Subject: Round robot vacuum cleaner, 50,000 a year

We build floor-care machines for a large appliance maker, which sells them under its own name and reopens our price every year. It now wants a round robot vacuum cleaner whose remote control nests in the top. We expect 50,000 a year. With battery and remote, each should cost us no more than 80 euros to make, from parts that more than one supplier can offer.

It works in homes, on hard floors and short rugs. It must pass under furniture 90 mm off the floor and between legs 370 mm apart (soft bristles may reach further), weigh at most 4.5 kg, drive at 0.25 m/s or more, and climb a 6 mm edge of a rug or sill. It must feel what it hits with its front half and stop at stairs. The fan should give 400 Pa, and the bin should take 0.1 kg of dirt. Owners empty the bin and clear hair from the brushes without tools. The range shines ultraviolet light on the floor, which must go out whenever the machine is lifted.

Our service testers fix the supply at 14.4 V. Rated draw is 24 W, for 75 minutes of cleaning. Our adapter (20 V, 1 A, 5.5 by 2.1 mm plug) and dock stay, and must fill the battery within four hours. The dock's two sprung contacts are 59 mm apart, 48 mm out from the stop that the machine's nose touches, and move between 4 and 12 mm above the floor. Its guide beams are 38 kHz infrared.

The machine must take a 10 g jolt and meet IEC 60335-2-2.

The factory is an ordinary appliance maker, with board assembly, press shop, moulding, die casting, machining, painting and plating. Suppliers around it offer extrusions, blow moulding, springs, gears, rubber, foam, cells and motors.

# The design

**What the floor asks of the drive**

I start with the weight. I allow 3.9 kg, or 38 N, with about 9 N on a caster at the nose, so each drive wheel carries 14.6 N. On level floor it hardly works. The hard case is the 6 mm edge: a wheel of radius 32.5 mm must lift its load about the edge with a lever of √(32.5² − 26.5²) = 18.8 mm, which takes 0.27 N m.

A brushed 12 V can motor gives 3.3 mN m at 6000 rpm. Three spur stages of 10 to 40 teeth make 64:1, and at 0.73 efficiency that gives 0.15 N m at the wheel, about 0.3 m/s. The board's current limit allows 0.45 N m for the climb. Two stages would give 16:1, and a quarter of the torque. At the peak the last gear pair carries 0.45 / 0.014 = 32 N on 4.4 mm of face, about 39 MPa at the tooth root. Acetal yields near 65 MPa, and at rated load the stress is a third.

Each wheel's gear case is also the swing arm, 70 mm from pivot to axle. Its spring pulls with about 20 N on a 26.5 mm horn, so 20 × 26.5 / 70 = 7.6 N pushes the wheel down. That is less than the wheel's load, so the arm sits on its upper stop in normal driving. Over a hole or in the hand the wheel drops 70 × sin 18° = 22 mm and opens a microswitch. The lamp's current returns through both of these switches, so a dropped wheel or a broken lead puts the light out without any software.

**Where the heavy things go**

Fourteen volts can come from four lithium cells or twelve nickel-metal hydride cells. Lithium is lighter, but it needs a protection circuit that watches each cell. The mass limit leaves room, so the price aim decides for nickel. Twelve sub-C cells of 2.8 Ah hold 40 Wh, against the 30 Wh that 75 minutes at 24 W needs. At 1 A they fill in about 2.8 × 1.2 = 3.4 hours.

The pack lies across the machine, 79 mm ahead of the centre, and the bin slides out of the rear. If the pack lay 105 mm behind the centre instead, its 6.7 N would move 184 mm back, take 6.7 × 184 / 134.5 = 9 N off the caster and leave the nose floating.

A bin that lifts out of the top would need an opening cut through lid, ring and rim. The remote's pocket governs the height. Its floor has its underside at 68 mm, and the brush motor beneath it rises to 67.4 mm when the brush module floats up. That gives a machine 80 mm high.

**Getting dirt into the bin**

Two bristle rollers turn against each other, so that the sides facing each other run upward into the throat. One roller would be cheaper, but what it misses only meets the lip behind it. A 385 motor drives both at 850 rpm through 9.6:1, with two idlers that also reverse the rear roller. The side brushes reach 18 mm inside the ends of the rollers' bristles and 26 mm beyond the body, where a round machine otherwise leaves a strip.

The module hangs on two trunnions with its guard 5 mm off the floor. The guard has ramps at nose and tail, and lifts 3.5 mm. The guard snaps off by hand and frees both rollers.

The fan stands beside the bin. At 13,000 rpm a 40 mm impeller has a tip speed of 27 m/s, so ρu² is about 890 Pa, and I expect half of that as pressure. At 12,000 rpm half would be 380 Pa, 20 too few. A pleated filter gives over 100 cm² where a flat one would give 24. The bin has a coarse chamber of about 0.2 litre, and a baffle before the filter.

**Feeling the room**

A laser scanner on top would cost height and money. Five pairs of ultrasonic transducers behind a perforated band look ahead instead. The bumper's carrier slides 4 mm on two pins 140 mm apart. Hit ahead it goes straight back; hit on one side it swings about the other pin, so two switches tell left from right.

Six infrared boards look at the floor. The front pair leads the caster's contact by 21 mm. Stopping from 0.3 m/s in that distance takes 0.3² / (2 × 0.021) = 2.1 m/s², or 8 N. With 29 N on the wheels that asks for a friction of 8 / 29 = 0.28, which rubbery tyres give on a dry floor, though the reaction time eats into the distance.

**Plastic, metal and shared parts**

At 50,000 a year moulds pay for themselves. Outer shells and chassis are PC-ABS, mostly 2 to 3.5 mm thick. A die-cast aluminium chassis with the same walls would weigh over twice as much. Arm cases, wheel housings and the brush gear case are glass-filled polyamide, for stiff pins and gear centres. Gears are acetal, except for the brass pinions pressed on motor shafts. The bin is clear polycarbonate.

Most pieces open with a straight pull. Walls get 0.6° of draft, and edges where mould halves slide shut lean 3°. The top shell needs two slides and the bumper three. The mesh is punched steel, the charging plates are stamped brass, and the gaskets are die-cut foam.

The price aim also decides what is shared. One cluster gear serves five places, one arm cover, hub and tyre fit both sides, and wheels and fan use the same size of motor can. Motors, switches, cells and screws are common types.

**Wires and building order**

The main board lies over the battery with most of its sockets round the edges. Switches, motors and charging inputs have different plug families, so a swapped plug can't do harm. Looms have slack at arms, module and bumper. Those to the top shell have loops, so it can be held 100 mm up while they are plugged.

The chassis is filled mostly from above: floor sensors, side drives, brush module, wheels, fan, bumper carrier, boards. Caster and lamp go in from below, and the bin from the rear. Then the top shell goes on and is screwed from below, followed by the bumper, bottom cover, battery, rollers, remote and lid. In service the battery is behind four screws and each side brush on one.

**Check against the brief**

- Height 90 mm: met, 80.3 over the remote's keys. Width 370: met, 331 over the charging socket.
- Mass 4.5 kg: not shown yet. The 3.9 is my allowance, and the pieces' masses have to be added up.
- Speed 0.25 m/s: met, 0.3 at rated motor speed.
- 6 mm edge: the torque is there, but grip is to be tested. It is missed on a strip narrower than about 25 mm: the caster has come down again when the side brushes' hubs, 4.4 mm off the floor, reach it. The hubs' undersides must lie above 6 mm, with the arms still clear of the bottom cover. That has to be worked out together with the cover: the arms are 4 mm thick, only 2 mm lie between such a strip and the cover, and the battery door's ears and two of the cover's screws are in the arms' sweep.
- Bumps: missed for things lower than 20 mm, which pass under the bumper and meet the chassis. For taller ones the trip force is to be tested, above all near the bumper's ends, where the push is mostly sideways. The springs take under 0.01 J of the 0.18 J at full speed, so the bumper senses more than it cushions. For low things it needs a skirt down to 8 mm, with the chassis edge set back and gaps for the dock's contacts. The gaps' width has to be taken from the dock itself, and the holes in that edge, through which the bumper is screwed, need a new place.
- Stairs: to be tested on dark floors and at full speed, once the reaction time has been worked out.
- 400 Pa: 890 / 2 = 445 by my estimate; to be tested.
- 0.1 kg of dirt: met for grit, which at about 1.5 kg a litre takes 0.1 / 1.5 = 0.07 litre. Fluff fills the 0.2 litre first, so the buyer has still to say which dirt is meant. The mouth has no flap, so a full bin must be carried level until one is drawn.
- Cleaning without tools: met for bin, filter and rollers; missed for the side brushes, which need a screwdriver to come off. Their hubs must snap on instead, and a trial has to find a catch that holds in a rug and still lets go by hand.
- Light out when lifted: met by the wiring once a wheel drops, missed with only the nose raised. Both wheels then still bear, and only the controller switches the lamp off, when the floor sensors lose the floor; to be tested. Eyes need more than software: a sprung caster must open a third switch in the lamp's return. Its spring has to yield to the 9 N on the caster, and a place has to be found for the switch, since only 7 mm lie between the caster's stem and the sonar board. What the light does to germs is to be tested.
- 14.4 V: met, 12 × 1.2. 24 W: to be tested; wheels, fan and side brushes at their rated currents take 12 × 1.75 = 21 W, and lamp and boards take the other 3 W, so the main brush has only what the wheels save on level floor. The rollers' drive is rated at 0.05 N m and 850 rpm, or 4.5 W before losses, so both draws must first be worked out, for hard floors and short rugs.
- 75 minutes: met with a new pack, 40 / 24 = 1.7 hours at rated draw.
- Four hours' charge: met by calculation, 3.4.
- Dock and adapter: met in sizes and ratings, since the plates lie 59 mm apart, 48 behind the nose and 7.5 above the floor, and socket and two 38 kHz receivers match; finding the dock is to be tested.
- 10 g: the pack puts 67 N on the door, and up to 22 N on a screw, since the pads lie nearer to one pair. The whole machine is to be tested.
- IEC 60335-2-2: to be tested. Lamp slots are 3.6 mm wide, and spokes guard the fan.
- 80 euros: not costed; parts, moulds and assembly have to be priced before release. Shared gears, brushed motors, nickel cells and the lack of a scanner serve it.
- More than one supplier: open for the lamp, its inverter and the side brushes' gear motors, for which a second source has to be found.

Keys, remote and lifting stop the motors only through the controller. The main switch cuts the battery itself, but a closed lid would keep it out of quick reach. So the lid has an opening of 28 by 19 mm over the switch, through which a finger can press it.

**Still to be built in**

The model that follows doesn't have the caster's switch, the bumper's skirt, the bin's flap or the higher side brush hubs that snap on. All hold up its release, above all the caster's switch, which keeps people from harm.

design.py (build123d, millimetres) builds the pieces and their assembly, and ends with product, the parts list, where each made piece names the folder of its shop programs. Its other words: bodies: what moves as one, the first standing still; joins: how the copies of a body hold; joints: a tree, each at 0 in the pose drawn; stops: copies that meet at the end of a range; couples: gears, screws, belts and cables; followers: pushed along until they touch; rolls: how it runs on the floor; springs: their two ends; cables: drawn only; order: each copy with the way it comes from, and how far; show: about six seconds of the product at work; along: threaded on before the wire is fixed; yearly: how many are made in a year; spec: the ratings, loads, sizes and flows of such a product; drives: what moves each axis; tools: tool points with their payload. Part 1 of 4:

FILE: design.py
"""Round robot vacuum cleaner. The nose points to -x, and its left side is -y."""
import math

from build123d import *


# Mouldings and their screws
WALL = 3.0
THIN = 2.0
RIB = 2.2
DRAFT = 0.6
SHUT_OFF = 3  # lean of the edges along which a mould's halves slide shut
CORNER, THIN_CORNER = WALL / 2, THIN / 2  # radii of inside corners
PLAY = 0.3
LARGE_BOSS, LARGE_PILOT, LARGE_CLEAR = 6.6, 2.5, 3.2  # for ST2.9 tapping screws
SMALL_BOSS, SMALL_PILOT, SMALL_CLEAR = 5.0, 1.9, 2.5  # for ST2.2 tapping screws
PRESS, PINION_PRESS, KNURL, LEAD_IN = 0.05, 0.02, 0.04, 0.4
PIN_FIT = 0.99  # a hole for a pressed steel pin is 1 % under the pin
FORK_POST = 1.5  # of the forks that hold wires

# Outside
BODY_R, CREST_R, RIM_R, DECK_R = 165, 158, 140, 152
CLEAR_Z = 8  # floor clearance
SKIRT_Z, SHOULDER_Z, DECK_Z, RIM_Z, TOP_Z = 20.5, 71.5, 73, 79, 80
UNDER_Z, CEILING_Z = CLEAR_Z + WALL, DECK_Z - WALL
FLOOR_Z = UNDER_Z + 3.5
SHELL_END = [(8.3, 170), (6, CREST_R), (-3, 139)]  # the slanted end of the rear rim
END_GAP = 8.7
RING_OUT, RING_IN = 132.5, 100.5
PANEL_R, LID_R, LID_TOP_R, SEAM = 100, 93.5, 90, 0.3
SKIN_Z = TOP_Z - THIN
KEY_LINE, KEY_D = -55.5, 14
KEYS = [(KEY_LINE, -40.5), (KEY_LINE, -61.5)]
DIGITS_Y, DIGITS_SIZE = -15, (10, 20)
SYMBOLS_Y, SYMBOL_SIZE = [12 + 17.7 * k for k in range(4)], (9, 11)
MESH_Z, MESH_HALF_ANGLE, MESH_R, MESH_T, MESH_CORNER = (31, 64), 83.5, 163.8, 0.6, 3
MESH_HOLE, MESH_PITCH, MESH_ROWS, MESH_ROW_STEP = 2, 3.6, 10, 3.1
MESH_TAB, MESH_TAB_DEPTH = 10, 4
BUMPER_SEAM = (70, 70.6, 0.3)  # the fine line under the bumper's shoulder: lower edge, upper edge, depth
NECK, NECK_BLEND = [(130, 17.5), (146.5, 17.5), (156, 24.8), (170, 30)], 12  # seam round the bin's handle; it has no waist, so that the bin draws out
BUTTON_X, BUTTON_D, BUTTON_TRAVEL = 150, 13, 2.4
JACK_ANGLE, JACK_Z, JACK_SEAT = -49, 45, 163.5
VENT_WAY, VENTS, VENT_W, VENT_Z = JACK_ANGLE + 90, [-49 + 4.5 * k for k in range(5)], 2.4, (46, 66)

# Remote
REMOTE_A, REMOTE_B = 18.5, 51.5
REMOTE_Z, REMOTE_SPLIT, REMOTE_WALL, REMOTE_BOARD_Z, REMOTE_BOARD_T = 70, 75, 1.5, 75.7, 1
ARROW_KEYS, ARROW_D = [(0, 37), (-5.2, 26), (5.2, 26), (0, 14.5)], 5.6
MODE_KEYS, MODE_D = [(x, y) for y in (15, -0.5, -16) for x in (-10.4, 0, 10.4) if (x, y) != (0, 15)], 7.4
REMOTE_SCREWS, REMOTE_CELL = [(0, -45), (0, 45)], (0, -22)
PILL_D, PILL_T, KEY_STROKE = 4, 0.6, 0.6
TIP_Y, TIP_DEPTH = 28, 3  # a step in the pocket's floor: pressed at its right tip, the remote lifts its left one by 10

# Lid and what lies under it
LID_PEGS, LID_PEG_D = [(10, -80), (10, 80)], 3.2  # it lifts straight off, past the remote
CATCHES, MAGNET_D, MAGNET_H = [(40, -76), (40, 76)], 4, 2
AERIAL_FOOT, AERIAL_X, AERIAL_Z, AERIAL_D, AERIAL_FORKS_Y = (-45, 65), -30, 76.3, 1.1, (60, 17, -26, -70)
TRAY, TRAY_Z = (30, 56, -38, 38), 60
ROCKER, ROCKER_Z, ROCKER_TABS, ROCKER_DEPTH, ROCKER_TILT = (38, -60), 72, (0, 7), 20, 10
RING_SCREWS = [(121 * math.cos(math.radians(a)), 121 * math.sin(math.radians(a))) for a in (0, 62, 138, -138, -62)]
PANEL_SCREWS = [(x, s * y) for x, y in ((-14, 82), (-48, 79)) for s in (-1, 1)]
SHELL_SCREWS = [(x, s * y) for x, y in ((-115, 74.5), (22, 146), (68, 95)) for s in (-1, 1)]
TOWER_Z, DECK_SEAT = 58, 71
GATE_ROOM = 0.8  # over the scar of a gate that faces another piece

# Chassis and bottom cover
DISH_R, REAR_WALL_R, REAR_WALL_Z, BOSS_Z, HEAD_SEAT = 152, (158.3, 161.8), 68, 19, 9.5
CHASSIS_SPRUE = (86, 0)
COVER_SCREWS = [(x, s * y) for x, y in ((-137, 50), (-72, 125), (-10, 143.5), (73, 84), (95, 108)) for s in (-1, 1)]

# Gears: module 0.7, pressure angle 20 degrees
MODULE, BACKLASH, SHIFT = 0.7, 0.08, 0.3
PINION_TEETH, WHEEL_TEETH, IDLER_TEETH = 10, 40, 24
PINION_TIP, WHEEL_TIP, IDLER_TIP = 4.3, 14.4, 9.1
STAGE = MODULE * (PINION_TEETH + WHEEL_TEETH) / 2
CLUSTER_FACE, CLUSTER_LENGTH, GEAR_FACE, GEAR_PIN = 4, 9, 4.4, 2
BUSH_FLANGE = 2
ARM_PIN_L, ARM_PIN_FEET, BOX_PIN_L, BOX_PIN_FOOT = 16, (0.8, 1.7), 14, 0.7  # the pins are shut in by case and cover

# Wheel modules
AXLE_X, WHEEL_R, WHEEL_Y, WHEEL_W, HUB_R = 14, 32.5, 124.5, 18, 26
TREADS = 24
ARM_LENGTH = 4 * STAGE
PIVOT_X, PIVOT_PIN, ARM_DROP = AXLE_X - ARM_LENGTH, 4, 18
ARM_Y, ARM_R, ARM_DEPTH, ARM_FLOOR = 96, 18.5, 16.5, 2.2
ARM_SCREWS = [(9, -11.5), (9, 11.5), (ARM_LENGTH + 19.5, 0)]
LEVELS = (2.6, 7.2, 11.8)  # of the three large gears above the arm's inner face
HORN, HORN_R, PEG_D = 26.5, 4, 4
WELL_X, WELL_Y = (-62, -24, 50), (95.5, 117, 135.5)
HOUSING_SCREWS = [(-58, 88.5), (-59, 124), (57, 115)]
ROOF_Z = WHEEL_R + ARM_R + 0.6
HOUSING_WALL = 2.8
ROOF_TOP = ROOF_Z + HOUSING_WALL
WHEEL_SPRING_Y, WHEEL_SPRING_D, WHEEL_SPRING_L = 103, 6.5, 72
DROP_SWITCH, ROOF_FORKS_X = (-39.7, 114), (-15, 35)
CAN_D, CAN_L, CAN_SCREWS, CAN_BOSS, CAN_SHAFT = 24.4, 31, 17, 6.4, 2  # 370 motor
BIG_CAN_D, BIG_CAN_L, BIG_CAN_SCREWS, BIG_CAN_BOSS, BIG_CAN_SHAFT = 27.7, 37.8, 16, 10, 2.3  # 385 motor

# Caster
CASTER_X, CASTER_TRAIL, CASTER_R, CASTER_W, SKID_Z = -126.5, 6, 9, 11, 2
DOME_R, DOME_Z, STEM_D, STEM_Z = 16.6, 27, 4, (20, 38.2)

# Side brushes
SIDE_X, SIDE_Y, SIDE_REACH, SIDE_ARM, SIDE_ARMS = -77, 106, 60, 32, 4
SIDE_PHASE = {-1: 153, 1: -153}
SIDE_Z, SIDE_HUB_D, SIDE_SQUARE, SIDE_SOCKET, SIDE_SEAT = 5.7, 22, 4, (8.4, 12.9), 7
SIDE_KNEE, SIDE_RAKE, TUFT_D, TUFT_GRIP = 20, 13, 2.2, 8  # straight, a tuft would end 3.5 under the floor
FLUSH_SEAT = CLEAR_Z + 1.8  # of the bottom cover's screws over the side brushes' arms
COVER_SEATS = {(x, y): FLUSH_SEAT if abs(x - SIDE_X) < SIDE_ARM else HEAD_SEAT for x, y in COVER_SCREWS}
SIDE_DRIVE_ANGLE, SIDE_DRIVE_L, SIDE_EAR, SIDE_EAR_Z = 120, 22, 16, 19

# Main brush module
ROLLER_R, ROLLERS_X, ROLLER_Y = 16, (4, 38), (-69.5, 69.5)
CORE_R, BRISTLE_Y, BRUSH_SQUARE, STUB_D = 8, 64, 4, 3
HOOD_X, HOOD_Y, HOOD_Z = (-15.5, 57.5), 74, (7.5, 35.5)
MOUTH_Y, MOUTH_Z, SPOUT_X, THROAT_GASKET_T = 26, (33, 46), 66.3, 5
FLOAT_X, FLOAT_Z, FLOAT_LIFT, FLOAT_DOWN, TRUNNION_D = 64, 39, 3.5, 5, 4.4  # lifted, the guard lies above the robot's underside
FIN_X, FIN_Y, FIN_Z = -25, 15, (36, 41)
OPENING_X, OPENING_Y, OPENING_Z = (-20.5, 58, 63.5), 92, 24
BRUSH_MOTOR, BRUSH_MOTOR_SEAT, HOOD_FORK = (0, 50), 2.5, (5, -8, 41)
BOX_DEPTH = 12.3
BOX_SCREWS, BOX_COVER_SCREWS = [(21, 15), (21, 41)], [(-9, 17), (16, 51), (45, 29)]
GUARD_CLIPS_X, GUARD_CLIP_W, GUARD_CLIP_T, GUARD_BARB, GUARD_RAMP, GUARD_SILL = (-9, 51), 4, 1.4, 0.6, 0.4, 17
GUARD_Z, GUARD_NOSE, GUARD_TAIL, GUARD_GRIP_Y, LIP_X = 5, (-19, 8.5), (60.3, 11.5), 82, 55.5

# Bin and fan
BIN_X, BIN_Y, BIN_Z, BIN_WALL = (70, 143), 56, (FLOOR_Z, 62), 2.8
BIN_RECESS = (130, 21)  # in its rear wall: the latch and the handle stand clear of the cover
BAY_Y, BAFFLE_Y, FILTER_Y, GASKET_T = 56.8, 29, 37.2, 4
FILTER_DEPTH, FILTER_RIM, PLEATS, PLEAT_DEPTH, FLEECE_T = 13, 1.8, 14, 10, 0.5  # 105 cm2 of fleece
HANDLE_SCREWS, CLIPS_Y = [(149.5, -12.5), (149.5, 12.5)], (-42, 42)
LATCH_X, LATCH_Z, OVERTRAVEL = 137, 68.7, 0.6  # the bin goes in so much further than the latch needs
TONGUE_Y, BUTTON_GUIDE, TONGUE_FORK_Z = 4, (5, 8.4), BIN_Z[1] + 1  # half the latch's tongue, the button's guides from its axis, and the foot of their fork
FAN_X, FAN_Y, FAN_Z, FAN_DEPTH = 102, 76.5, 41.5, 16
IMPELLER_R, EYE_R, BLADES = 20, 11.5, 9
EYE_SPOKES, EYE_SPOKE_W, EYE_HUB_D = 5, 1.2, 3
SCROLL_R, SCROLL_SHIFT, OUTLET_X, OUTLET_H = 26.5, (-1, 1.5), 36, 15
FAN_EARS, FAN_EAR_Z, FAN_EAR_T, GROMMET_H, WASHER_T = [(-20, -9), (20, -9), (-32.5, 11)], 30, 1.9, 4.5, 0.5
GROMMET_GROOVE = 1.5

# Bumper's inside
BUMP = 4
CARRIER_R, CARRIER_Z = (150.4, 161.7), (SKIRT_Z, SKIRT_Z + WALL)
GUIDE_X, GUIDE_Y, GUIDE_D = -135.5, 70, 5  # two pins in slots: hit on one side, it swings about the pin of the other
GUIDES, RESTS = [(GUIDE_X, s * GUIDE_Y) for s in (-1, 1)], [(-22, s * 153.5) for s in (-1, 1)]
BUMP_SWING = round(math.degrees(BUMP / 2 / GUIDE_Y), 1)
BUMPER_SCREW_R, BUMPER_SCREW_ANGLES, BUMPER_SCREW_Z = 157.5, (120, 167, 193, 240), 64
SONAR_ANGLES, SONAR_Z, SONAR_R, SONAR_SLEEVE = (104, 140, 180, 220, 256), (41, 54), 158, 11  # at each angle a sender, and a receiver over it
BEACON_ANGLES, BEACON_Z, BEACON_SLEEVE = (172.5, 187.5), 54, 7  # infrared receivers for the dock's beams
BUMP_SPRING_X, BUMP_SPRING_Y, BUMP_SPRING_Z, BUMP_SPRING_D = (-122, -104.5), 88, 27, 6
BUMP_SWITCH, BUMP_SWITCH_Z, PUSHER_X, PUSHER_Y = (-127.5, 48), 27, -137.9, (62.5, 65.5)
SWITCH_PINS, SWITCH_T, LEVER_HINGE, LEVER_LIFT, LEVER_TRAVEL = 6.5, 5.8, (-5.4, 5.3), 12.5, 10.5
SHORT_LEVER, LONG_LEVER = 10.8, 22

# Battery, lamp, sensors and boards
PACK_X, PACK_SIZE, PACK_Z = -79, (46, 138, 45), 13  # twelve sub-C cells
PACK_BAY = (PACK_X - 23.8, PACK_X + 23.8, -69.7, 69.7)
PACK_TOP = PACK_Z + PACK_SIZE[2]
DOOR_SCREWS = [(x, s * y) for x, y in ((-64, 75.5), (-108.5, 64)) for s in (-1, 1)]
PAD_PLAN, PAD_T, PAD_Y = (-14, 14, -6, 6), 3, 61  # a pad under each end of the pack, close to the screws
BAY_TOP, PLUG_WINDOW = PACK_TOP + 2.5, (-65.5, -48, -15.5, 15.5)
LEAD_CHANNEL = (PACK_BAY[1] - 1, PACK_BAY[1] + 2.5, -13, -3)  # for the pack's leads, from the bay's mouth up to the window
LAMP_BAY, LAMP_Z, LAMP_ROOF, LAMP_CAP_Y = (-51, -23.5, -38, 38), 18, 23, 31
LAMP_X = (LAMP_BAY[0] + LAMP_BAY[1]) / 2
REFLECTOR_L, REFLECTOR_T, REFLECTOR_PILOT = 52, 0.5, 2
LAMP_SCREWS = [(LAMP_X, -43), (LAMP_X, 43)]
LAMP_SLOTS, LAMP_SLOT_W, LAMP_SLOT_STEP = 9, 3.6, 5.4  # too narrow for a child's finger
LAMP_SOCKETS, LAMP_SOCKET_D = [(-9, -30), (9, 30)], 5  # of the inverter, from its middle; they reach through the bay's roof
INVERTER_SCREWS, INVERTER_Z = [(LAMP_X, -21), (LAMP_X, 21)], 30
PLATE_X, PLATE_Y, PLATE_W, PLATE_T, PLATE_Z, PLATE_SCREW = -117, (23, 36), 14, 0.5, 18, 41
CLIFF_PLACES, CLIFF_Z, CLIFF_SIZE = [(145, 168), (137, 108), (137, 57)], BOSS_Z, (25, 11, 1.2)  # radius and angle, on each side
CLIFF_SCREW, CLIFF_EYES, CLIFF_WIRES, CLIFF_PITCH = -9.5, 3.6, 10, 2.2
BOARD_T = 1.6
MAIN_BOARD, MAIN_Z = (-116, -28, -60, 60), 62.2
MAIN_SCREWS = [(x, s * y) for x, y in ((-110.5, 55), (-47, 52)) for s in (-1, 1)]
SONAR_BOARD, SONAR_BOARD_Z, SONAR_SCREWS = (-140, -112, -38, 38), 47, [(CASTER_X, -12), (CASTER_X, 12)]
DISPLAY_BOARD, DISPLAY_Z = [(-42, -69), (-42, 69), (-62, 69), (-80, 44), (-80, -44), (-62, -69)], 70
DISPLAY_SCREWS = [(-70, 42), (-70, -42), (-45.8, 56), (-45.8, -51)]
TOUCH_SPRING_D, KEY_SEAT = 9, 78.4

# Keyed sockets: the middle of the mouth, the way it faces in degrees, and the number of pins
SIDE_SOCKETS = {"side cliff": (-100, 3), "side brush": (-91.5, 2), "drop": (-84, 2), "wheel": (-72, 6), "rear cliff": (-58.5, 3)}
MAIN_SOCKETS = {f"{side} {name}": (x, y, way, pins) for side, y, way in (("left", MAIN_BOARD[2], 270), ("right", MAIN_BOARD[3], 90)) for name, (x, pins) in SIDE_SOCKETS.items()}
MAIN_SOCKETS |= {name: (MAIN_BOARD[0], y, 180, pins) for name, y, pins in
                 (("left front cliff", -44, 3), ("left bump", -33, 2), ("dock", 0, 2), ("sonar", 16, 4), ("right bump", 33, 2), ("right front cliff", 44, 3))}
MAIN_SOCKETS |= {name: (MAIN_BOARD[1], y, 0, 2) for name, y in (("lamp", -39), ("brush", -26), ("switch", 27), ("charger", 39))}
MAIN_SOCKETS |= {"battery": (-45, 0, 180, 3), "fan": (-35, MAIN_BOARD[3], 90, 2), "display": (-98, -16, 0, 4)}
SOCKET_PITCH = {"PicoBlade": 1.25, "JST ZH": 1.5, "JST PH": 2, "JST EH": 2.5, "JST XH": 2.5, "Micro-Fit": 3}  # for 1, 1, 2, 3, 3 and 7 A
SOCKET_HEIGHT = {"PicoBlade": 1.7, "JST PH": 2.4, "JST EH": 2, "JST XH": 3, "Micro-Fit": 2.2}  # of the wires above the board
# Switches, loads and charging inputs each have a series of their own, so that a plug fits only where it does no harm
SOCKET_SERIES = {name: "PicoBlade" if name.endswith(("drop", "bump")) else "JST PH" for name in MAIN_SOCKETS}
SOCKET_SERIES |= {"dock": "JST EH", "charger": "JST EH", "brush": "JST XH", "battery": "Micro-Fit", "switch": "Micro-Fit"}
SONAR_LINK_SERIES = "JST ZH"  # the transducers' plugs are JST PH
SOCKET_PEG = (4.6, 3)  # a Micro-Fit socket's peg: how far behind the mouth, and its hole
UNDER_SOCKETS = ("battery", "switch")  # under the board; fingers reach the first from the battery bay
DISPLAY_SOCKET = (-80, 14, 180, 4)
SONAR_SOCKETS, BEACON_SOCKETS, SONAR_LINK = [(-136, y, 0, 4) for y in (31.5, 20.3, 0, -20.3, -31.5)], [(-136, y, 0, 3) for y in (10.1, -10.1)], (-127.5, 26, 0, 4)  # upright


def polar(radius, angle):
    return radius * math.cos(math.radians(angle)), radius * math.sin(math.radians(angle))


def both(points):
    """The points and their mirror images on the other side of the robot."""
    return [(x, s * y) for x, y in points for s in (-1, 1)]


def swung(point, centre, angle):
    """Where a point lies after it has turned about a centre."""
    x, y = point[0] - centre[0], point[1] - centre[1]
    c, s = polar(1, angle)
    return centre[0] + c * x - s * y, centre[1] + s * x + c * y


def meeting(a, reach_a, b, reach_b):
    """The point at those distances from a and b, to the right of the line from a to b."""
    span = math.dist(a, b)
    turn = math.degrees(math.acos((reach_a**2 + span**2 - reach_b**2) / (2 * reach_a * span)))
    x, y = polar(reach_a, math.degrees(math.atan2(b[1] - a[1], b[0] - a[0])) - turn)
    return a[0] + x, a[1] + y


IDLER_STEP = MODULE * IDLER_TEETH + 0.05
ROLLERS = [(x, ROLLER_R) for x in ROLLERS_X]
IDLER_OFFSET = (ROLLERS_X[1] - ROLLERS_X[0] - IDLER_STEP) / 2
IDLERS = [(x, ROLLER_R + math.sqrt(IDLER_STEP**2 - IDLER_OFFSET**2)) for x in (ROLLERS_X[0] + IDLER_OFFSET, ROLLERS_X[1] - IDLER_OFFSET)]
BRUSH_CLUSTER = meeting(BRUSH_MOTOR, STAGE, IDLERS[0], MODULE * ((PINION_TEETH + IDLER_TEETH) / 2 + SHIFT))
FLOAT_LOW = swung((FIN_X, FIN_Z[0]), (FLOAT_X, FLOAT_Z), FLOAT_DOWN)[1]
FLOAT_HIGH, FLOAT_UP = FIN_Z[1] + FLOAT_LIFT, round(math.degrees(FLOAT_LIFT / (FLOAT_X - FIN_X)), 1)
TRUNNION_TOP = FLOAT_Z + FLOAT_LIFT + TRUNNION_D / 2
BUMPER_SCREWS = [polar(BUMPER_SCREW_R, a) for a in BUMPER_SCREW_ANGLES]
SIDE_DRIVES = {s: Location((SIDE_X, s * SIDE_Y, 0), (0, 0, -s * SIDE_DRIVE_ANGLE)) for s in (-1, 1)}
SIDE_SCREWS = [tuple((SIDE_DRIVES[s] * Pos(SIDE_DRIVE_L / 2, e * SIDE_EAR)).position)[:2] for s in (-1, 1) for e in (-1, 1)]
CLIFFS = [Location((*polar(r, s * a), 0), (0, 0, s * (a + 90))) for s in (1, -1) for r, a in CLIFF_PLACES]
CLIFF_SCREWS = [tuple((c * Pos(CLIFF_SCREW, 0)).position)[:2] for c in CLIFFS]
SCROLL_SCREWS = [swung((SCROLL_SHIFT[0] + SCROLL_R + 1.4, SCROLL_SHIFT[1]), SCROLL_SHIFT, a) for a in (135, 225, 340)]
FAN_SCREWS = [(FAN_X + x, FAN_Y - z) for x, z in FAN_EARS]


# Outlines
def rect(x0, x1, y0, y1, corner=0):
    with BuildSketch() as sketch:
        with Locations(((x0 + x1) / 2, (y0 + y1) / 2)):
            if corner:
                RectangleRounded(abs(x1 - x0), abs(y1 - y0), corner)
            else:
                Rectangle(abs(x1 - x0), abs(y1 - y0))
    return sketch.sketch


def pair(x0, x1, y0, y1, corner=0):
    """A rectangle on each side of the robot."""
    return [rect(x0, x1, s * y0, s * y1, corner) for s in (-1, 1)]


def grown(sizes, by):
    x0, x1, y0, y1 = sizes
    return x0 - by, x1 + by, y0 - by, y1 + by


def discs(points, diameter):
    with BuildSketch() as sketch:
        with Locations(*points):
            Circle(diameter / 2)
    return sketch.sketch


def poly(points, corner=0):
    """A point's third value is the radius of that corner."""
    if sum(a[0] * b[1] - a[1] * b[0] for a, b in zip(points, points[1:] + points[:1])) < 0:
        points = points[::-1]
    with BuildSketch() as sketch:
        Polygon(*[point[:2] for point in points], align=None)
        if corner:
            fillet(sketch.vertices(), corner)
        for x, y, radius in (point for point in points if len(point) > 2):
            fillet(sketch.vertices().sort_by_distance((x, y, 0))[0], radius)
    return sketch.sketch


def hull(circles):
    """The outline that runs round circles (x, y, radius), given anticlockwise."""
    pairs = list(zip(circles, circles[1:] + circles[:1]))
    normals = [math.degrees(math.atan2(b[1] - a[1], b[0] - a[0]) - math.acos((a[2] - b[2]) / math.dist(a[:2], b[:2]))) for a, b in pairs]
    on = lambda circle, angle: Vector(circle[:2]) + Vector(polar(circle[2], angle))
    with BuildSketch() as sketch:
        with BuildLine():
            for (a, b), here, ahead in zip(pairs, normals, normals[1:] + normals[:1]):
                Line(on(a, here), on(b, here))
                ThreePointArc(on(b, here), on(b, here + (ahead - here) % 360 / 2), on(b, ahead))
        make_face()
    return sketch.sketch


def teeth(count, tip, shift=0):
    """Involute spur gear, with one tooth on +x."""
    pitch = MODULE * count / 2
    base, root = pitch * math.cos(math.radians(20)), pitch - MODULE * (1.25 - shift)
    involute = lambda r: math.tan(math.acos(base / r)) - math.acos(base / r)
    thick = MODULE * (math.pi / 2 + 2 * shift * math.tan(math.radians(20))) - BACKLASH
    half = lambda r: math.degrees(thick / 2 / pitch + involute(pitch) - involute(max(r, base)))
    flank = (root, (max(root, base) + tip) / 2, tip)
    with BuildSketch() as sketch:
        with BuildLine():
            for k in range(count):
                middle = 360 * k / count
                ThreePointArc(*[polar(r, middle - half(r)) for r in flank])
                Line(polar(tip, middle - half(tip)), polar(tip, middle + half(tip)))
                ThreePointArc(*[polar(r, middle + half(r)) for r in flank[::-1]])
                Line(polar(root, middle + half(root)), polar(root, middle + 360 / count - half(root)))
        make_face()
    return sketch.sketch


# Features
def tapered(face, height, draft):
    lean = abs(height) * math.tan(math.radians(draft))
    if not draft:
        return Solid.extrude(face, (0, 0, height))
    if len(face.edges()) == 1:
        rim = face.edge()
        return Solid.make_cone(rim.radius, rim.radius - lean, abs(height), Plane(rim.arc_center, x_dir=(1, 0, 0), z_dir=(0, 0, height)))
    solid = face.location * Solid.extrude_taper(face.located(Location()), (0, 0, abs(height)), draft)
    return solid if solid.center().Z * height > 0 else solid.mirror(Plane.XY)


def rim_at(shape, height):
    return shape.edges().filter_by(lambda edge: all(abs((edge @ t).Z - height) < 1e-4 for t in (0, 0.5, 1)))


def blended(solid, height, root, tip):
    """Rounds the far edges of a solid that stands on the xy plane, and flares its foot into that plane."""
    if tip:
        solid = solid.fillet(tip, rim_at(solid, height))
    if root:
        foot = rim_at(solid, 0)
        plate = Solid.extrude(Face.make_rect(4 * BODY_R, 4 * BODY_R), (0, 0, -height))
        solid = (solid + plate).fillet(root, foot) - plate
    return solid


def pad(outlines, start, end, draft=DRAFT, mode=Mode.ADD, plane=Plane.XY, root=0, tip=0):
    """Extrudes outlines from one height to another; they narrow by the draft on the way. Root and tip are the radii at the two ends."""
    faces = [face for outline in (outlines if isinstance(outlines, list) else [outlines]) for face in outline.faces()]
    return add([plane.offset(start).location * blended(tapered(face, end - start, draft), end - start, root, tip) for face in faces], mode=mode)


def pocket(outlines, start, end, draft=DRAFT, plane=Plane.XY, root=0, tip=0):
    return pad(outlines, start, end, draft, Mode.SUBTRACT, plane, root, tip)


def inside_corners(part):
    """The edges along which two faces meet in a sharp hollow."""
    first, found = {}, ShapeList()
    for face in part.faces():
        for edge in face.edges().filter_by(lambda edge: edge.length > 0.01):
            normal = face.normal_at(edge @ 0.5)
            if first.setdefault(edge, normal).cross(normal).dot(edge % 0.5) > 0.5:
                found.append(edge)
    return found


def holes(points, diameter, start, end, plane=Plane.XY):
    return pocket(discs(points, diameter), start, end, 0, plane)


def pilots(points, diameter, mouth, floor):
    """Cored holes for tapping screws."""
    return pocket(discs(points, diameter), mouth, floor)


def seats(points, diameter, mouth, floor):
    """Cored holes for pins and bushes, which have that diameter half way down."""
    return pocket(discs(points, diameter + abs(floor - mouth) * math.tan(math.radians(DRAFT))), mouth, floor)


def lead_ins(points, diameter, mouth, way):
    """Chamfers the mouths of holes that run up (way 1) or down (way -1) from there."""
    return pocket(discs(points, diameter + 2 * LEAD_IN), mouth, mouth + way * (LEAD_IN + 0.1), 45)


def turned(profile, mode=Mode.ADD):
    """Revolves a profile of (radius, height) about z."""
    return revolve(Plane.XZ * poly(profile), Axis.Z, mode=mode)


def oval(grow, start, end, mode=Mode.ADD):
    """The remote's ellipse, grown all round, drafted from one height to another."""
    with BuildSketch(Plane.XY.offset(start)) as foot:
        Ellipse(REMOTE_A + grow, REMOTE_B + grow)
    lean = grow - abs(end - start) * math.tan(math.radians(1))
    with BuildSketch(Plane.XY.offset(end)) as head:
        Ellipse(REMOTE_A + lean, REMOTE_B + lean)
    return loft([foot.sketch, head.sketch], ruled=True, mode=mode)


def vault(x0, x1, y0, y1, z0, z1, corner, blend=0):
    """A drafted block whose two upper edges along y are rounded; the blend runs round its two ends."""
    with BuildPart() as block:
        pad(rect(x0, x1, y0, y1), z0, z1)
        fillet(block.edges().filter_by(Axis.Y).group_by(Axis.Z)[-1], corner)
        if blend:
            fillet(block.edges() - block.edges().filter_by(Axis.Y) - rim_at(block.part, z0), blend)
    return block.part


def radial(angle):
    """The upright plane that looks outward at that angle; its heights are radii."""
    return Plane((0, 0, 0), x_dir=(*polar(1, angle + 90), 0), z_dir=(*polar(1, angle), 0))


SIDE = Plane.XZ  # outlines in x and z; its heights run toward -y
END = Plane.YZ  # outlines in y and z; its heights run toward +x


# The outside
RIM_OUTSIDE = [(0, SKIRT_Z), (BODY_R, SKIRT_Z), (BODY_R - 0.55, SHOULDER_Z), (CREST_R, RIM_Z), (RIM_R + 0.1, RIM_Z), (RIM_R, DECK_Z), (0, DECK_Z)]
RIM_INSIDE = [(0, SKIRT_Z - 1), (BODY_R - WALL + 0.02, SKIRT_Z - 1), (BODY_R - WALL - 0.55, SHOULDER_Z - 0.9, THIN), (CREST_R - 1.1, RIM_Z - WALL, THIN),
              (RIM_R + 2.4, RIM_Z - WALL, THIN), (RIM_R + 2.3, CEILING_Z), (0, CEILING_Z)]
RIM_MIDDLE = [(0, SKIRT_Z - 1), (BODY_R - 1.5, SKIRT_Z - 1), (BODY_R - 2.05, SHOULDER_Z - 0.5), (CREST_R - 0.6, RIM_Z - 1.3), (RIM_R + 1.2, RIM_Z - 1.3), (RIM_R + 1.2, DECK_Z - 1.2), (0, DECK_Z - 1.2)]


def half_plan(shift, way):
    """All that lies behind (way 1) or ahead of (way -1) the slanted gaps in the rim."""
    edge = [(x + shift, y) for x, y in SHELL_END]
    return poly(edge + [(x, -y) for x, y in edge[::-1]] + [(way * 180, -edge[0][1]), (way * 180, edge[0][1])])


def neck_plan(grow):
    edge = [(x, y + grow) for x, y in NECK]
    with BuildSketch() as neck:
        add(poly(edge + [(x, -y) for x, y in edge[::-1]]))
        fillet(neck.vertices().filter_by(lambda corner: NECK[0][0] + 1 < corner.X < NECK[-1][0] - 1), NECK_BLEND)
    return neck.sketch


def rim_body(profile, plan, draft=DRAFT):
    with BuildPart() as body:
        turned(profile)
        pad(plan, SKIRT_Z - 1, TOP_Z, draft, Mode.INTERSECT)
    return body.part


def shell_room():
    with BuildPart() as room:
        add(rim_body(RIM_INSIDE, half_plan(WALL, 1)))
        ends = room.faces().filter_by(lambda face: face.normal_at().X < -0.5 and abs(face.center().Y) > RIM_R)
        borders = [edge for edge in ends.edges() if sum(edge in face.edges() for face in ends) == 1]
        fillet([edge for edge in borders if edge.center().Z > SKIRT_Z and abs(edge.center().Y) > RIM_R + 2], CORNER)
        pad(discs([(0, 0)], 2 * (DECK_R + 0.5 - WALL)), SKIRT_Z - 1, CEILING_Z, tip=CORNER)
    return room.part


def shell_doorway():
    """For the bin and its handle."""
    with BuildPart() as doorway:
        pad(rect(140, 175, -BAY_Y - 0.7, BAY_Y + 0.7), SKIRT_Z - 1, BIN_Z[1] + 3)
        pad(neck_plan(0.4), BIN_Z[1], TOP_Z)
        pocket(discs([(0, 0)], 2 * (RIM_R - 0.2)), BIN_Z[1] - 1, DECK_Z, 0)
    return doorway.part


def shell_notches():
    """In the wall behind the bumper."""
    foot = SKIRT_Z - 1
    with BuildPart() as notches:
        pad([Rot(0, 0, a) * rect(140, 158, -half, half) for a, half in zip(SONAR_ANGLES, (18, 15.5, 34, 15.5, 18))], foot, SONAR_Z[1] + 8.5, SHUT_OFF)
        pad([rect(x - 9, x + 16, y - 8.7, y + 8.7) for x, y in BUMPER_SCREWS], foot, CEILING_Z, SHUT_OFF)
        pad(pair(-149, -127, PUSHER_Y[0] - 7.7, PUSHER_Y[1] + 2.7), foot, BUMP_SWITCH_Z + SWITCH_T + 2, SHUT_OFF)
        pad(pair(-131, -111, BUMP_SPRING_Y - 5.5, BUMP_SPRING_Y + 5.5), foot, BUMP_SPRING_Z + 5, SHUT_OFF)
    return notches.part


def shell_body(wall_z):
    """The rear half with its rim, and the wall behind the bumper from that height up."""
    with BuildPart() as body:
        add(rim_body(RIM_OUTSIDE, half_plan(0, 1)))
        turned([(0, wall_z), (DECK_R + (DECK_Z - wall_z) * math.tan(math.radians(DRAFT)), wall_z), (DECK_R, DECK_Z), (0, DECK_Z)])
        fillet(inside_corners(body.part).filter_by(lambda edge: edge.center().Z > wall_z + 1), THIN_CORNER)
    return body.part


def vent_slots():
    with BuildPart() as slots:
        pad([rect(s - VENT_W / 2, s + VENT_W / 2, *VENT_Z, 1) for s in VENTS], BODY_R, BODY_R - 13, DRAFT, plane=radial(VENT_WAY))
    return slots.part


def make_top_shell():
    wall_z, root = CARRIER_Z[1] + PLAY, CEILING_Z + 0.5
    with BuildPart() as ribs:
        pad([rect(TRAY[1] + 1, LATCH_X - 7, y - 1, y + 1) for y in (-30, -12, 12, 30)] + pair(22, LATCH_X - 7, 46, 48), root, BIN_Z[1] + THIN + PLAY)  # these guide the bin
        pad(rect(64, LATCH_X - 10, -BIN_Y - 2.1, -BIN_Y - 0.1), root, BIN_Z[1] + PLAY)  # holds it against the fan's gasket
        pad([rect(x - 1, x + 1, -BIN_Y - 1, 54.5) for x in (66, 88, 110)], root, BIN_Z[1] + THIN + 1)
        pad([rect(x - 1, x + 1, -140, -BAY_Y - 4) for x in (80, 98, 116)] + [rect(72, 140, y - 1, y + 1) for y in (-64, -81, -98)], root, 59)
        pad([rect(x - 1, x + 1, FAN_Y + 3, 140) for x in (80, 98)] + [rect(72, 140, y - 1, y + 1) for y in (84, 98)], root, 60)
        pad([rect(x - 1, x + 1, 53, 90) for x in (24, 42)] + [rect(14, 55, y - 1, y + 1) for y in (64, 82)], root, 62)
        pad(pair(-110, -68, 91, 93) + pair(-110, -68, 107, 109) + pair(-77, -75, 88, 130) + pair(-101, -99, 88, 130), root, 62)
        pad(discs([(0, 0)], 2 * (RIM_R + 2)), root, TOWER_Z, DRAFT, Mode.INTERSECT)
    with BuildPart() as cradle:  # round the remote's pocket
        oval(2.6, root, REMOTE_Z - TIP_DEPTH - THIN)
        pocket(rect(-30, 30, -60, TIP_Y - THIN), REMOTE_Z - TIP_DEPTH - THIN - 1, REMOTE_Z - THIN)
    with BuildPart() as nest:
        oval(0.45, DECK_Z + 0.5, REMOTE_Z - TIP_DEPTH)
        pocket(rect(-30, 30, -60, TIP_Y), REMOTE_Z - TIP_DEPTH - 1, REMOTE_Z)
    with BuildPart() as shell:
        add(shell_body(wall_z))
        add(shell_room(), mode=Mode.SUBTRACT)
        add([shell_doorway(), shell_notches()], mode=Mode.SUBTRACT)
        # pocket of the remote, and tray for the cleaning tool
        add(cradle.part)
        add(nest.part, mode=Mode.SUBTRACT)
        pad(rect(*grown(TRAY, RIB), 5 + RIB), CEILING_Z, TRAY_Z - RIB, 3, root=CORNER, tip=CORNER + RIB)
        pocket(rect(*TRAY, 5), DECK_Z, TRAY_Z, 3, tip=CORNER)
        # ribs and bosses under the deck
        add(ribs.part)
        pad(discs(SHELL_SCREWS[:2] + SHELL_SCREWS[4:], LARGE_BOSS + 0.3), CEILING_Z, TOWER_Z, root=THIN_CORNER)
        pad(discs(SHELL_SCREWS[2:4], LARGE_BOSS + 0.3), RIM_Z - WALL + 0.5, TOWER_Z)
        pilots(SHELL_SCREWS[:2] + SHELL_SCREWS[4:], LARGE_PILOT, TOWER_Z, CEILING_Z)
        pilots(SHELL_SCREWS[2:4], LARGE_PILOT, TOWER_Z, RIM_Z - WALL)
        pad(pair(FLOAT_X - 6, FLOAT_X + 6, HOOD_Y + 0.8, HOOD_Y + 3.2), CEILING_Z, TRUNNION_TOP, root=THIN_CORNER)  # keepers of the brush module
        pad(pair(FIN_X - 0.8, FIN_X + 1.6, FIN_Y - 4, FIN_Y + 4), CEILING_Z + 0.5, FLOAT_HIGH)  # its upper stops
        pad(rect(LATCH_X, LATCH_X + 2.2, -9, 9), CEILING_Z + 0.5, LATCH_Z)  # keeper of the bin's latch
        # openings and recesses in the deck
        pocket(poly([(-26.5, -72), (-26.5, 72), (-63, 72), (-85, 43), (-94, 15), (-94, -15), (-85, -43), (-63, -72)]), CEILING_Z, DECK_Z, 0)
        holes(RING_SCREWS + PANEL_SCREWS, SMALL_CLEAR, CEILING_Z, DECK_Z)
        holes(RING_SCREWS + PANEL_SCREWS, SMALL_BOSS, CEILING_Z, DECK_SEAT)
        pocket(Pos(*ROCKER) * rect(-11.5, 11.5, -8.5, 8.5, 1), DECK_Z, ROCKER_Z, 0)
        pocket(Pos(*ROCKER) * rect(-9.7, 9.7, -6.5, 6.5), ROCKER_Z, CEILING_Z, 0)  # cut-out of a 21 x 15 rocker switch
        pocket(rect(RING_OUT - WALL, RING_OUT, -3.5, 3.5, 0.5), DECK_Z, DECK_Z - GATE_ROOM, 3)  # under the ring's gate
        pocket(rect(MAIN_BOARD[0] - 2, MAIN_BOARD[0] + 10, -5.5, 5.5, 1.5), CEILING_Z, CEILING_Z + 1.3, 10)  # over the main board's socket for the dock
        # seats of the lid's magnets and pegs
        holes(CATCHES, MAGNET_D + 0.1, DECK_Z - MAGNET_H, DECK_Z)
        holes(LID_PEGS, LID_PEG_D + PLAY, CEILING_Z, DECK_Z)
        lead_ins(LID_PEGS, LID_PEG_D + PLAY, DECK_Z, -1)
        holes([(x + BUMP, y) for x, y in BUMPER_SCREWS], SMALL_BOSS + 5, CEILING_Z - 1, DECK_Z)  # room for the bumper's bosses
        # charging socket and exhaust
        pad(Rot(0, 0, JACK_ANGLE) * rect(JACK_SEAT - 2.7, BODY_R - 2, -8, 8), SHOULDER_Z, JACK_Z - 8, 0.5)
        pocket(discs([(0, JACK_Z)], 12), JACK_SEAT + 3, JACK_SEAT, 5, radial(JACK_ANGLE))
        holes([(0, JACK_Z)], 8.2, JACK_SEAT - 4, JACK_SEAT, radial(JACK_ANGLE))
        add(vent_slots(), mode=Mode.SUBTRACT)
    return shell.part


BAND_END, BAND_MIDDLE = -MESH_R * math.cos(math.radians(MESH_HALF_ANGLE)), sum(MESH_Z) / 2
SOUND_WINDOW, BEACON_WINDOW, TAB_SLOT = 11, 6, (BAND_END - 0.4, BAND_END + 1.3, BAND_MIDDLE - MESH_TAB / 2 - 0.4, BAND_MIDDLE + MESH_TAB / 2 + 0.4)


def band_outline(grow):
    """The mesh band seen from the side: its ends have round corners."""
    return rect(-180, BAND_END + grow, MESH_Z[0] - grow, MESH_Z[1] + grow, MESH_CORNER + grow)


def sound_windows():
    """One in front of each transducer and beacon receiver, hidden by the mesh; each is drawn ahead or to the side."""
    places = [(a, z, way, SOUND_WINDOW) for a, way in zip(SONAR_ANGLES, (90, 180, 180, 180, 270)) for z in SONAR_Z] + [(a, BEACON_Z, 180, BEACON_WINDOW) for a in BEACON_ANGLES]
    with BuildPart() as windows:
        for a, z, way, diameter in places:
            pad(discs([(0, 0)], diameter), 8, -8, 1, plane=Plane((*polar(MESH_R - 1, a), z), x_dir=(0, 0, 1), z_dir=(*polar(1, way), 0)))
    return windows.part


def ribbed_room(lip_z, *spans):
    """The inside of a piece of the rim. Beside the spans (outline, from, to) it leaves ribs with leaning edges."""
    with BuildPart() as room:
        pad(discs([(0, 0)], 2 * (BODY_R - WALL - PLAY)), SKIRT_Z - 1, TOP_Z, SHUT_OFF)
        for span in spans:
            pad(*span)
        turned(RIM_INSIDE, Mode.INTERSECT)
        pad(discs([(0, 0)], 2 * (RIM_R + 3)), SKIRT_Z - 1, lip_z, 0)
    return room.part


def bumper_room():
    return ribbed_room(DECK_Z + PLAY, (half_plan(-END_GAP - THIN, -1), SKIRT_Z - 1, TOP_Z))


def make_bumper():
    seam_low, seam_high, seam_depth = BUMPER_SEAM
    seam_r = RIM_OUTSIDE[2][0] - seam_depth
    with BuildPart() as recess:
        turned([(MESH_R, MESH_Z[0] - 0.4), (BODY_R + 1, MESH_Z[0] - 1), (BODY_R + 1, MESH_Z[1] + 1), (MESH_R, MESH_Z[1] + 0.4)])
        pad(band_outline(0.9), -180, 180, 0, Mode.INTERSECT, SIDE)
    with BuildPart() as ribs:  # screw bosses, and ribs over the transducers
        pad(discs(BUMPER_SCREWS, SMALL_BOSS + 0.2), RIM_Z, BUMPER_SCREW_Z)
        pad([Rot(0, 0, a) * rect(SONAR_R - 1, BODY_R, -1, 1) for a in SONAR_ANGLES], RIM_Z, SONAR_Z[1] + SONAR_SLEEVE / 2 + 0.1)
        pad([Rot(0, 0, a) * rect(SONAR_R - 1, BODY_R, -1, 1) for a in BEACON_ANGLES], RIM_Z, BEACON_Z + BEACON_SLEEVE / 2 + 0.1)
        turned(RIM_MIDDLE, Mode.INTERSECT)
    with BuildPart() as bumper:
        add(rim_body(RIM_OUTSIDE, half_plan(-END_GAP, -1)))
        add(bumper_room(), mode=Mode.SUBTRACT)
        add(ribs.part)
        pilots(BUMPER_SCREWS, SMALL_PILOT, BUMPER_SCREW_Z, RIM_Z - 4)
        add(recess.part, mode=Mode.SUBTRACT)
        turned([(seam_r, seam_low + 0.05), (BODY_R, seam_low - 0.1), (BODY_R, seam_high + 0.1), (seam_r, seam_high - 0.05)], Mode.SUBTRACT)
        add(sound_windows(), mode=Mode.SUBTRACT)
        pocket(rect(*TAB_SLOT), -170, 170, 0, SIDE)
    return bumper.part


def mesh_holes():
    """Centres of the perforation: length along the band from its middle, and height."""
    half = MESH_R * math.radians(MESH_HALF_ANGLE) - MESH_CORNER - 1
    rows = [(k % 2 / 2, BAND_MIDDLE + (k - (MESH_ROWS - 1) / 2) * MESH_ROW_STEP) for k in range(MESH_ROWS)]
    count = int(half / MESH_PITCH) + 1
    return [((n + stagger) * MESH_PITCH, z) for stagger, z in rows for n in range(-count, count) if abs(n + stagger) * MESH_PITCH < half]


def make_mesh():
    with BuildPart() as tab:
        with BuildSketch(Plane.XY.offset(BAND_MIDDLE - MESH_TAB / 2)):
            with Locations((MESH_R - MESH_T, 0)):
                Circle(2 * MESH_T)
                Circle(MESH_T, mode=Mode.SUBTRACT)
                Rectangle(2, 2, align=(Align.MIN, Align.MAX), mode=Mode.INTERSECT)
            with Locations((MESH_R - MESH_T, -MESH_T)):
                Rectangle(MESH_TAB_DEPTH - MESH_T, MESH_T, align=(Align.MAX, Align.MAX))
        extrude(amount=MESH_TAB)
    with BuildPart() as mesh:
        with BuildSketch(Plane.XZ.rotated((0, 0, 180 - MESH_HALF_ANGLE))):
            with Locations((MESH_R, MESH_Z[0])):
                Rectangle(MESH_T, MESH_Z[1] - MESH_Z[0], align=Align.MIN)
        revolve(axis=Axis.Z, revolution_arc=2 * MESH_HALF_ANGLE)
        fillet([e for e in mesh.edges().filter_by(GeomType.LINE) if e.length < 1], MESH_CORNER)
        first = tab.part.rotate(Axis.Z, 180 - MESH_HALF_ANGLE)
        add(first)
        mirror(first, Plane.XZ)
        with Locations(*[radial(180 + math.degrees(s / MESH_R)).location * Pos(0, z, MESH_R) for s, z in mesh_holes()]):
            Cylinder(MESH_HOLE / 2, 3, mode=Mode.SUBTRACT)
    return mesh.part


def make_ring():
    with BuildPart() as ring:
        turned([(RING_IN, DECK_Z), (RING_IN + 0.1, TOP_Z - 0.6), (RING_IN + 0.7, TOP_Z), (RING_OUT - 0.8, RIM_Z), (RING_OUT - 0.1, RIM_Z - 0.7), (RING_OUT, DECK_Z),
                (RING_OUT - WALL, DECK_Z), (RING_OUT - WALL - 0.1, RIM_Z - 3.4), (RING_IN + WALL + 0.1, TOP_Z - 3.4), (RING_IN + WALL, DECK_Z)])
        for radius in (109, 115):  # ribs
            turned([(radius - 0.85, DECK_Z), (radius + 0.85, DECK_Z), (radius + 0.9, SKIN_Z), (radius - 0.9, SKIN_Z)])
        pad(discs(RING_SCREWS, SMALL_BOSS + 0.1), SKIN_Z - 0.5, DECK_Z)
        holes(RING_SCREWS, SMALL_PILOT, DECK_Z, SKIN_Z + 0.1)
    return ring.part


def windows(grow):
    """The display's window and the four symbol windows."""
    places = [(DIGITS_Y, DIGITS_SIZE, 0.5)] + [(y, SYMBOL_SIZE, 1.5) for y in SYMBOLS_Y]
    return [rect(*grown((KEY_LINE - w / 2, KEY_LINE + w / 2, y - h / 2, y + h / 2), grow), corner) for y, (w, h), corner in places]


def make_front_panel():
    with BuildPart() as panel:
        turned([(0, SKIN_Z), (PANEL_R - THIN - 0.1, SKIN_Z, THIN / 4), (PANEL_R - THIN, DECK_Z), (PANEL_R, DECK_Z), (PANEL_R - 0.1, TOP_Z - 0.5), (PANEL_R - 0.6, TOP_Z), (0, TOP_Z)])
        oval(2.4, SKIN_Z + 0.5, DECK_Z)
        fillet(inside_corners(panel.part), THIN / 4)  # a larger radius would sink the face
        oval(0.5, TOP_Z + 0.5, DECK_Z - 0.5, Mode.SUBTRACT)
        pocket(poly([(-SEAM - 0.1, TOP_Z + 1), (-SEAM, DECK_Z - 1), (110, DECK_Z - 1), (110, TOP_Z + 1)]), -110, 110, 0, SIDE)
        pad(discs(PANEL_SCREWS, SMALL_BOSS + 0.1), SKIN_Z + 0.5, DECK_Z)
        pad(discs(DISPLAY_SCREWS, SMALL_BOSS + 0.1), SKIN_Z + 0.5, DISPLAY_Z + BOARD_T)
        holes(PANEL_SCREWS + DISPLAY_SCREWS, SMALL_PILOT, DISPLAY_Z, SKIN_Z + 0.2)
        pad([rect(AERIAL_X + e * AERIAL_D / 2, AERIAL_X + e * (AERIAL_D / 2 + 1.2), y - 1.5, y + 1.5) for y in AERIAL_FORKS_Y for e in (-1, 1)], SKIN_Z, AERIAL_Z - 1.5)  # pinch the aerial
        holes(KEYS, KEY_D + 0.2, SKIN_Z, TOP_Z)
        pocket(windows(0.1), SKIN_Z, TOP_Z, 0)
    return panel.part


def make_lens():
    with BuildPart() as lens:
        pad(rect(KEY_LINE - 6.5, KEY_LINE + 6.5, DIGITS_Y - 12, SYMBOLS_Y[-1] + 7, 2), SKIN_Z - 1.2, SKIN_Z, 0)
        pad(windows(0), SKIN_Z, TOP_Z - 0.1, 0)
    return lens.part


def make_touch_key():
    with BuildPart() as key:
        turned([(0, KEY_SEAT), (TOUCH_SPRING_D / 2 + 0.4, KEY_SEAT), (TOUCH_SPRING_D / 2 + 0.5, SKIN_Z - 1.2), (KEY_D / 2 + 1, SKIN_Z - 1.2), (KEY_D / 2 + 1, SKIN_Z),
                (KEY_D / 2 - 0.2, SKIN_Z), (KEY_D / 2 - 0.25, TOP_Z - 0.4), (KEY_D / 2 - 0.7, TOP_Z), (0, TOP_Z)])
    return key.part


LID_FOOT = DECK_Z + 0.4
LID_INSIDE = [(0, LID_FOOT - 1), (LID_R - THIN, LID_FOOT - 1), (LID_R - THIN - 0.1, 75.4, THIN), (LID_TOP_R - 0.9, SKIN_Z, THIN), (0, SKIN_Z)]

def make_lid():
    with BuildPart() as lid:
        turned([(0, LID_FOOT), (LID_R, LID_FOOT), (LID_R - 0.04, 76), (LID_TOP_R, TOP_Z), (0, TOP_Z)])
        turned(LID_INSIDE, Mode.SUBTRACT)
        pad([Rot(0, 0, a) * rect(LID_R - 7, LID_R - 3.8, -0.8, 0.8) for a in (-87, -25, 25, 87)], SKIN_Z + 0.5, DECK_Z)  # feet
        pad(discs(LID_PEGS, LID_PEG_D), SKIN_Z + 0.5, CEILING_Z + 1)
        pad(discs(LID_PEGS, LID_PEG_D - 0.2), CEILING_Z + 1, CEILING_Z + 0.3, 40)
        pad(discs(CATCHES, MAGNET_D + 2.6), SKIN_Z + 0.5, LID_FOOT)  # seats of the magnets that keep it on
        holes(CATCHES, MAGNET_D + 0.1, LID_FOOT, LID_FOOT + MAGNET_H)
        holes(CATCHES, MAGNET_D - 1, LID_FOOT, SKIN_Z)
        pocket(Pos(*ROCKER) * rect(-14, 14, -9.5, 9.5, 4), TOP_Z, SKIN_Z)  # a finger reaches the main switch through it
        pocket(poly([(SEAM + 0.1, TOP_Z + 1), (SEAM, DECK_Z - 1), (-110, DECK_Z - 1), (-110, TOP_Z + 1)]), -110, 110, 0, SIDE)
        oval(0.45, TOP_Z + 0.5, SKIN_Z - 0.5, Mode.SUBTRACT)
    return lid.part


def make_remote_top():
    with BuildPart() as top:
        oval(0, REMOTE_SPLIT, TOP_Z)
        chamfer(top.edges().group_by(Axis.Z)[-1], 0.5)
        oval(-REMOTE_WALL, REMOTE_SPLIT - 0.5, TOP_Z - REMOTE_WALL, Mode.SUBTRACT)
        fillet(inside_corners(top.part), 0.5)
        pad(discs(REMOTE_SCREWS, 4.6), TOP_Z - 1, REMOTE_Z + 3.5)
        holes(REMOTE_SCREWS, SMALL_PILOT, REMOTE_Z, TOP_Z - 1)
        holes(ARROW_KEYS, ARROW_D + 0.4, REMOTE_SPLIT, TOP_Z)
        holes(MODE_KEYS, MODE_D + 0.4, REMOTE_SPLIT, TOP_Z)
    return top.part


def make_remote_base():
    with BuildPart() as base:
        oval(0, REMOTE_SPLIT, REMOTE_Z)
        oval(-REMOTE_WALL, REMOTE_SPLIT + 0.5, REMOTE_Z + 1.3, Mode.SUBTRACT)
        pocket(discs([REMOTE_CELL], 23), REMOTE_Z + 1.5, REMOTE_Z + 1, 30)  # room for the CR2032 cell in its holder
        pad(discs(REMOTE_SCREWS, 7), REMOTE_Z + 1, REMOTE_Z + 3.5)
        holes(REMOTE_SCREWS, 4.6, REMOTE_Z, REMOTE_Z + 2)
        holes(REMOTE_SCREWS, SMALL_CLEAR, REMOTE_Z, REMOTE_SPLIT)
        pad(pair(-6, 6, 38.5, 39.7) + [rect(x - 0.6, x + 0.6, -12, 12) for x in (-13.8, 13.8)], REMOTE_Z + 1, REMOTE_BOARD_Z)
    return base.part


def remote_board_outline():
    side = [(8.3, 42.45), (12.6, 32), (15.2, 18), (16.2, 0)]
    side += [(x, -y) for x, y in side[-2::-1]]
    return side + [(-x, y) for x, y in side[::-1]]


MAT_FOOT = REMOTE_BOARD_Z + REMOTE_BOARD_T
PILLS = [Location((x, y, MAT_FOOT + KEY_STROKE)) for x, y in ARROW_KEYS + MODE_KEYS]


def key_hollows(radius):
    """The chamber under a key and the moat round it, which leave a thin conical web between them."""
    roof, top = MAT_FOOT + KEY_STROKE + PILL_T - 0.1, TOP_Z - REMOTE_WALL
    with BuildPart() as hollows:
        turned([(0, MAT_FOOT), (radius + 0.7, MAT_FOOT), (radius + 0.68, MAT_FOOT + 0.2), (radius - 0.3, roof), (0, roof)])
        turned([(radius, top), (radius + 0.02, roof + 0.35), (radius + 1, MAT_FOOT + 0.55), (radius + 1.1, top)])
    return hollows.part


def make_key_mat():
    with BuildSketch() as sheet:
        Ellipse(REMOTE_A - REMOTE_WALL - 0.2, REMOTE_B - REMOTE_WALL - 0.2)
        Rectangle(2 * REMOTE_A, 2 * remote_board_outline()[0][1], mode=Mode.INTERSECT)
    with BuildPart() as mat:
        pad(sheet.sketch, MAT_FOOT, TOP_Z - REMOTE_WALL, 0)
        chamfer(rim_at(mat.part, TOP_Z - REMOTE_WALL), 0.3)
        for keys, diameter in ((ARROW_KEYS, ARROW_D), (MODE_KEYS, MODE_D)):
            pad(discs(keys, diameter), TOP_Z - REMOTE_WALL, TOP_Z + 0.3, 5)
            hollows = key_hollows(diameter / 2)
            add([Pos(x, y) * hollows for x, y in keys], mode=Mode.SUBTRACT)
        holes(ARROW_KEYS + MODE_KEYS, PILL_D, MAT_FOOT, MAT_FOOT + KEY_STROKE + PILL_T)  # the carbon pills are moulded in
    return mat.part


def make_key_pill():
    with BuildPart() as pill:
        pad(discs([(0, 0)], PILL_D), 0, PILL_T, 0)
    return pill.part


def handle_spans(inset):
    """Its plate and its neck."""
    return (rect(138, 175, inset - BAY_Y - 0.3, BAY_Y + 0.3 - inset), SKIRT_Z - 1, BIN_Z[1] + 2.6), (neck_plan(-0.15 - inset), BIN_Z[1], TOP_Z)


def handle_room():
    return ribbed_room(DECK_Z + 0.1, *handle_spans(THIN))


def make_bin_handle():
    (near, far), root, slot = BUTTON_GUIDE, RIM_Z - WALL + 0.5, TONGUE_Y + 0.1
    with BuildPart() as fork:  # straddles the button's tongue, so that the button can't turn
        pad(pair(BUTTON_X - far, BUTTON_X - far + RIB, slot, slot + THIN), root, TONGUE_FORK_Z)
        chamfer(rim_at(fork.part, TONGUE_FORK_Z), LEAD_IN)
    with BuildPart() as handle:
        for span in handle_spans(0):
            pad(*span)
        turned(RIM_OUTSIDE, Mode.INTERSECT)
        add(handle_room(), mode=Mode.SUBTRACT)
        pad(discs(HANDLE_SCREWS, LARGE_BOSS + 0.3), RIM_Z - WALL + 0.5, BIN_Z[1])
        pilots(HANDLE_SCREWS, LARGE_PILOT, BIN_Z[1], RIM_Z - WALL)
        pad(rect(BUTTON_X + near, BUTTON_X + far, -4.2, 4.2), root, DECK_Z + 0.1)  # short rear guide: the hook can duck under its keeper
        pad(rect(BUTTON_X - far, BUTTON_X - near, -slot - 0.7, slot + 0.7), root, LATCH_Z)  # long front guide: the hook goes down with the button
        add(fork.part)
        pocket(discs([(BUTTON_X, 0)], BUTTON_D + 0.4), TONGUE_FORK_Z, TOP_Z)
    return handle.part


BUTTON_FOOT = LATCH_Z - PLAY - THIN


def make_bin_button():
    with BuildPart() as button:
        pad(discs([(BUTTON_X, 0)], BUTTON_D - 0.1), BUTTON_FOOT, RIM_Z)
        chamfer(button.edges().group_by(Axis.Z)[-1], 0.5)
        pad(rect(BUTTON_X - 1, BUTTON_X + 1, -8, 8), BUTTON_FOOT, RIM_Z - WALL)  # lugs under the handle's top
        pad(rect(LATCH_X - 4.5, BUTTON_X, -TONGUE_Y, TONGUE_Y), BUTTON_FOOT, BUTTON_FOOT + THIN, 0)  # tongue and hook
        pad(poly([(LATCH_X - 4.5, BUTTON_FOOT + THIN), (LATCH_X - 0.1, BUTTON_FOOT + THIN), (LATCH_X - 0.1, CEILING_Z - 0.2), (LATCH_X - 0.9, CEILING_Z - 0.2)]), -TONGUE_Y, TONGUE_Y, 0, plane=SIDE)
        pocket(discs([(BUTTON_X, 0)], 8.6), BUTTON_FOOT, RIM_Z - THIN)
    return button.part


CORE_FLANGE, CORE_KEYS = (5.6, 7.4, 9.3), [polar(7.3, 360 * (k + 0.5) / SIDE_ARMS) for k in range(SIDE_ARMS)]
ARM_TIP = Plane((SIDE_ARM, 0, SIDE_Z - (SIDE_ARM - SIDE_KNEE) * math.tan(math.radians(SIDE_RAKE))), x_dir=(0, 1, 0), z_dir=(polar(1, SIDE_RAKE)[0], 0, -polar(1, SIDE_RAKE)[1]))


def side_core_body():
    """Boss and flange; the rubber runs through the flange's holes."""
    low, high, rim = CORE_FLANGE
    with BuildPart() as body:
        turned([(0, low - 0.4), (4.5, low - 0.4), (4.55, low), (rim, low), (rim - 0.05, high), (4.5, high), (4.4, SIDE_SOCKET[1]), (0, SIDE_SOCKET[1])])
        holes(CORE_KEYS, 2, low, high)
    return body.part


def make_side_brush_core():
    floor, mouth = SIDE_SOCKET
    with BuildPart() as core:
        add(side_core_body())
        pocket(rect(*grown((0, 0, 0, 0), SIDE_SQUARE / 2 + 0.08)), mouth, floor)
        pocket(rect(*grown((0, 0, 0, 0), SIDE_SQUARE / 2 + LEAD_IN)), mouth, mouth - LEAD_IN, 45)
        pocket(discs([(0, 0)], 5), CORE_FLANGE[0] - 0.4, SIDE_SEAT, 2)
        holes([(0, 0)], 2.2, SIDE_SEAT, floor)
    return core.part


def make_side_brush_hub():
    low, high, rim = CORE_FLANGE
    with BuildPart() as arm:
        with BuildLine(Plane.XZ) as spine:
            FilletPolyline((rim + 0.4, SIDE_Z), (SIDE_KNEE, SIDE_Z), (SIDE_ARM, ARM_TIP.origin.Z), radius=10)
        with BuildSketch(ARM_TIP):
            Circle(2)
        sweep(path=spine.line)
        holes([(0, 0)], TUFT_D, -TUFT_GRIP, 0, ARM_TIP)
    with BuildPart() as hub:
        turned([(5.8, low - 1.2), (SIDE_HUB_D / 2 - 0.8, low - 1.2), (SIDE_HUB_D / 2, SIDE_Z), (SIDE_HUB_D / 2 - 0.3, high + 1.2), (5.8, high + 1.2), (5.7, SIDE_Z)])
        add([arm.part.rotate(Axis.Z, 360 * k / SIDE_ARMS) for k in range(SIDE_ARMS)])
        add(side_core_body(), mode=Mode.SUBTRACT)
    return hub.part
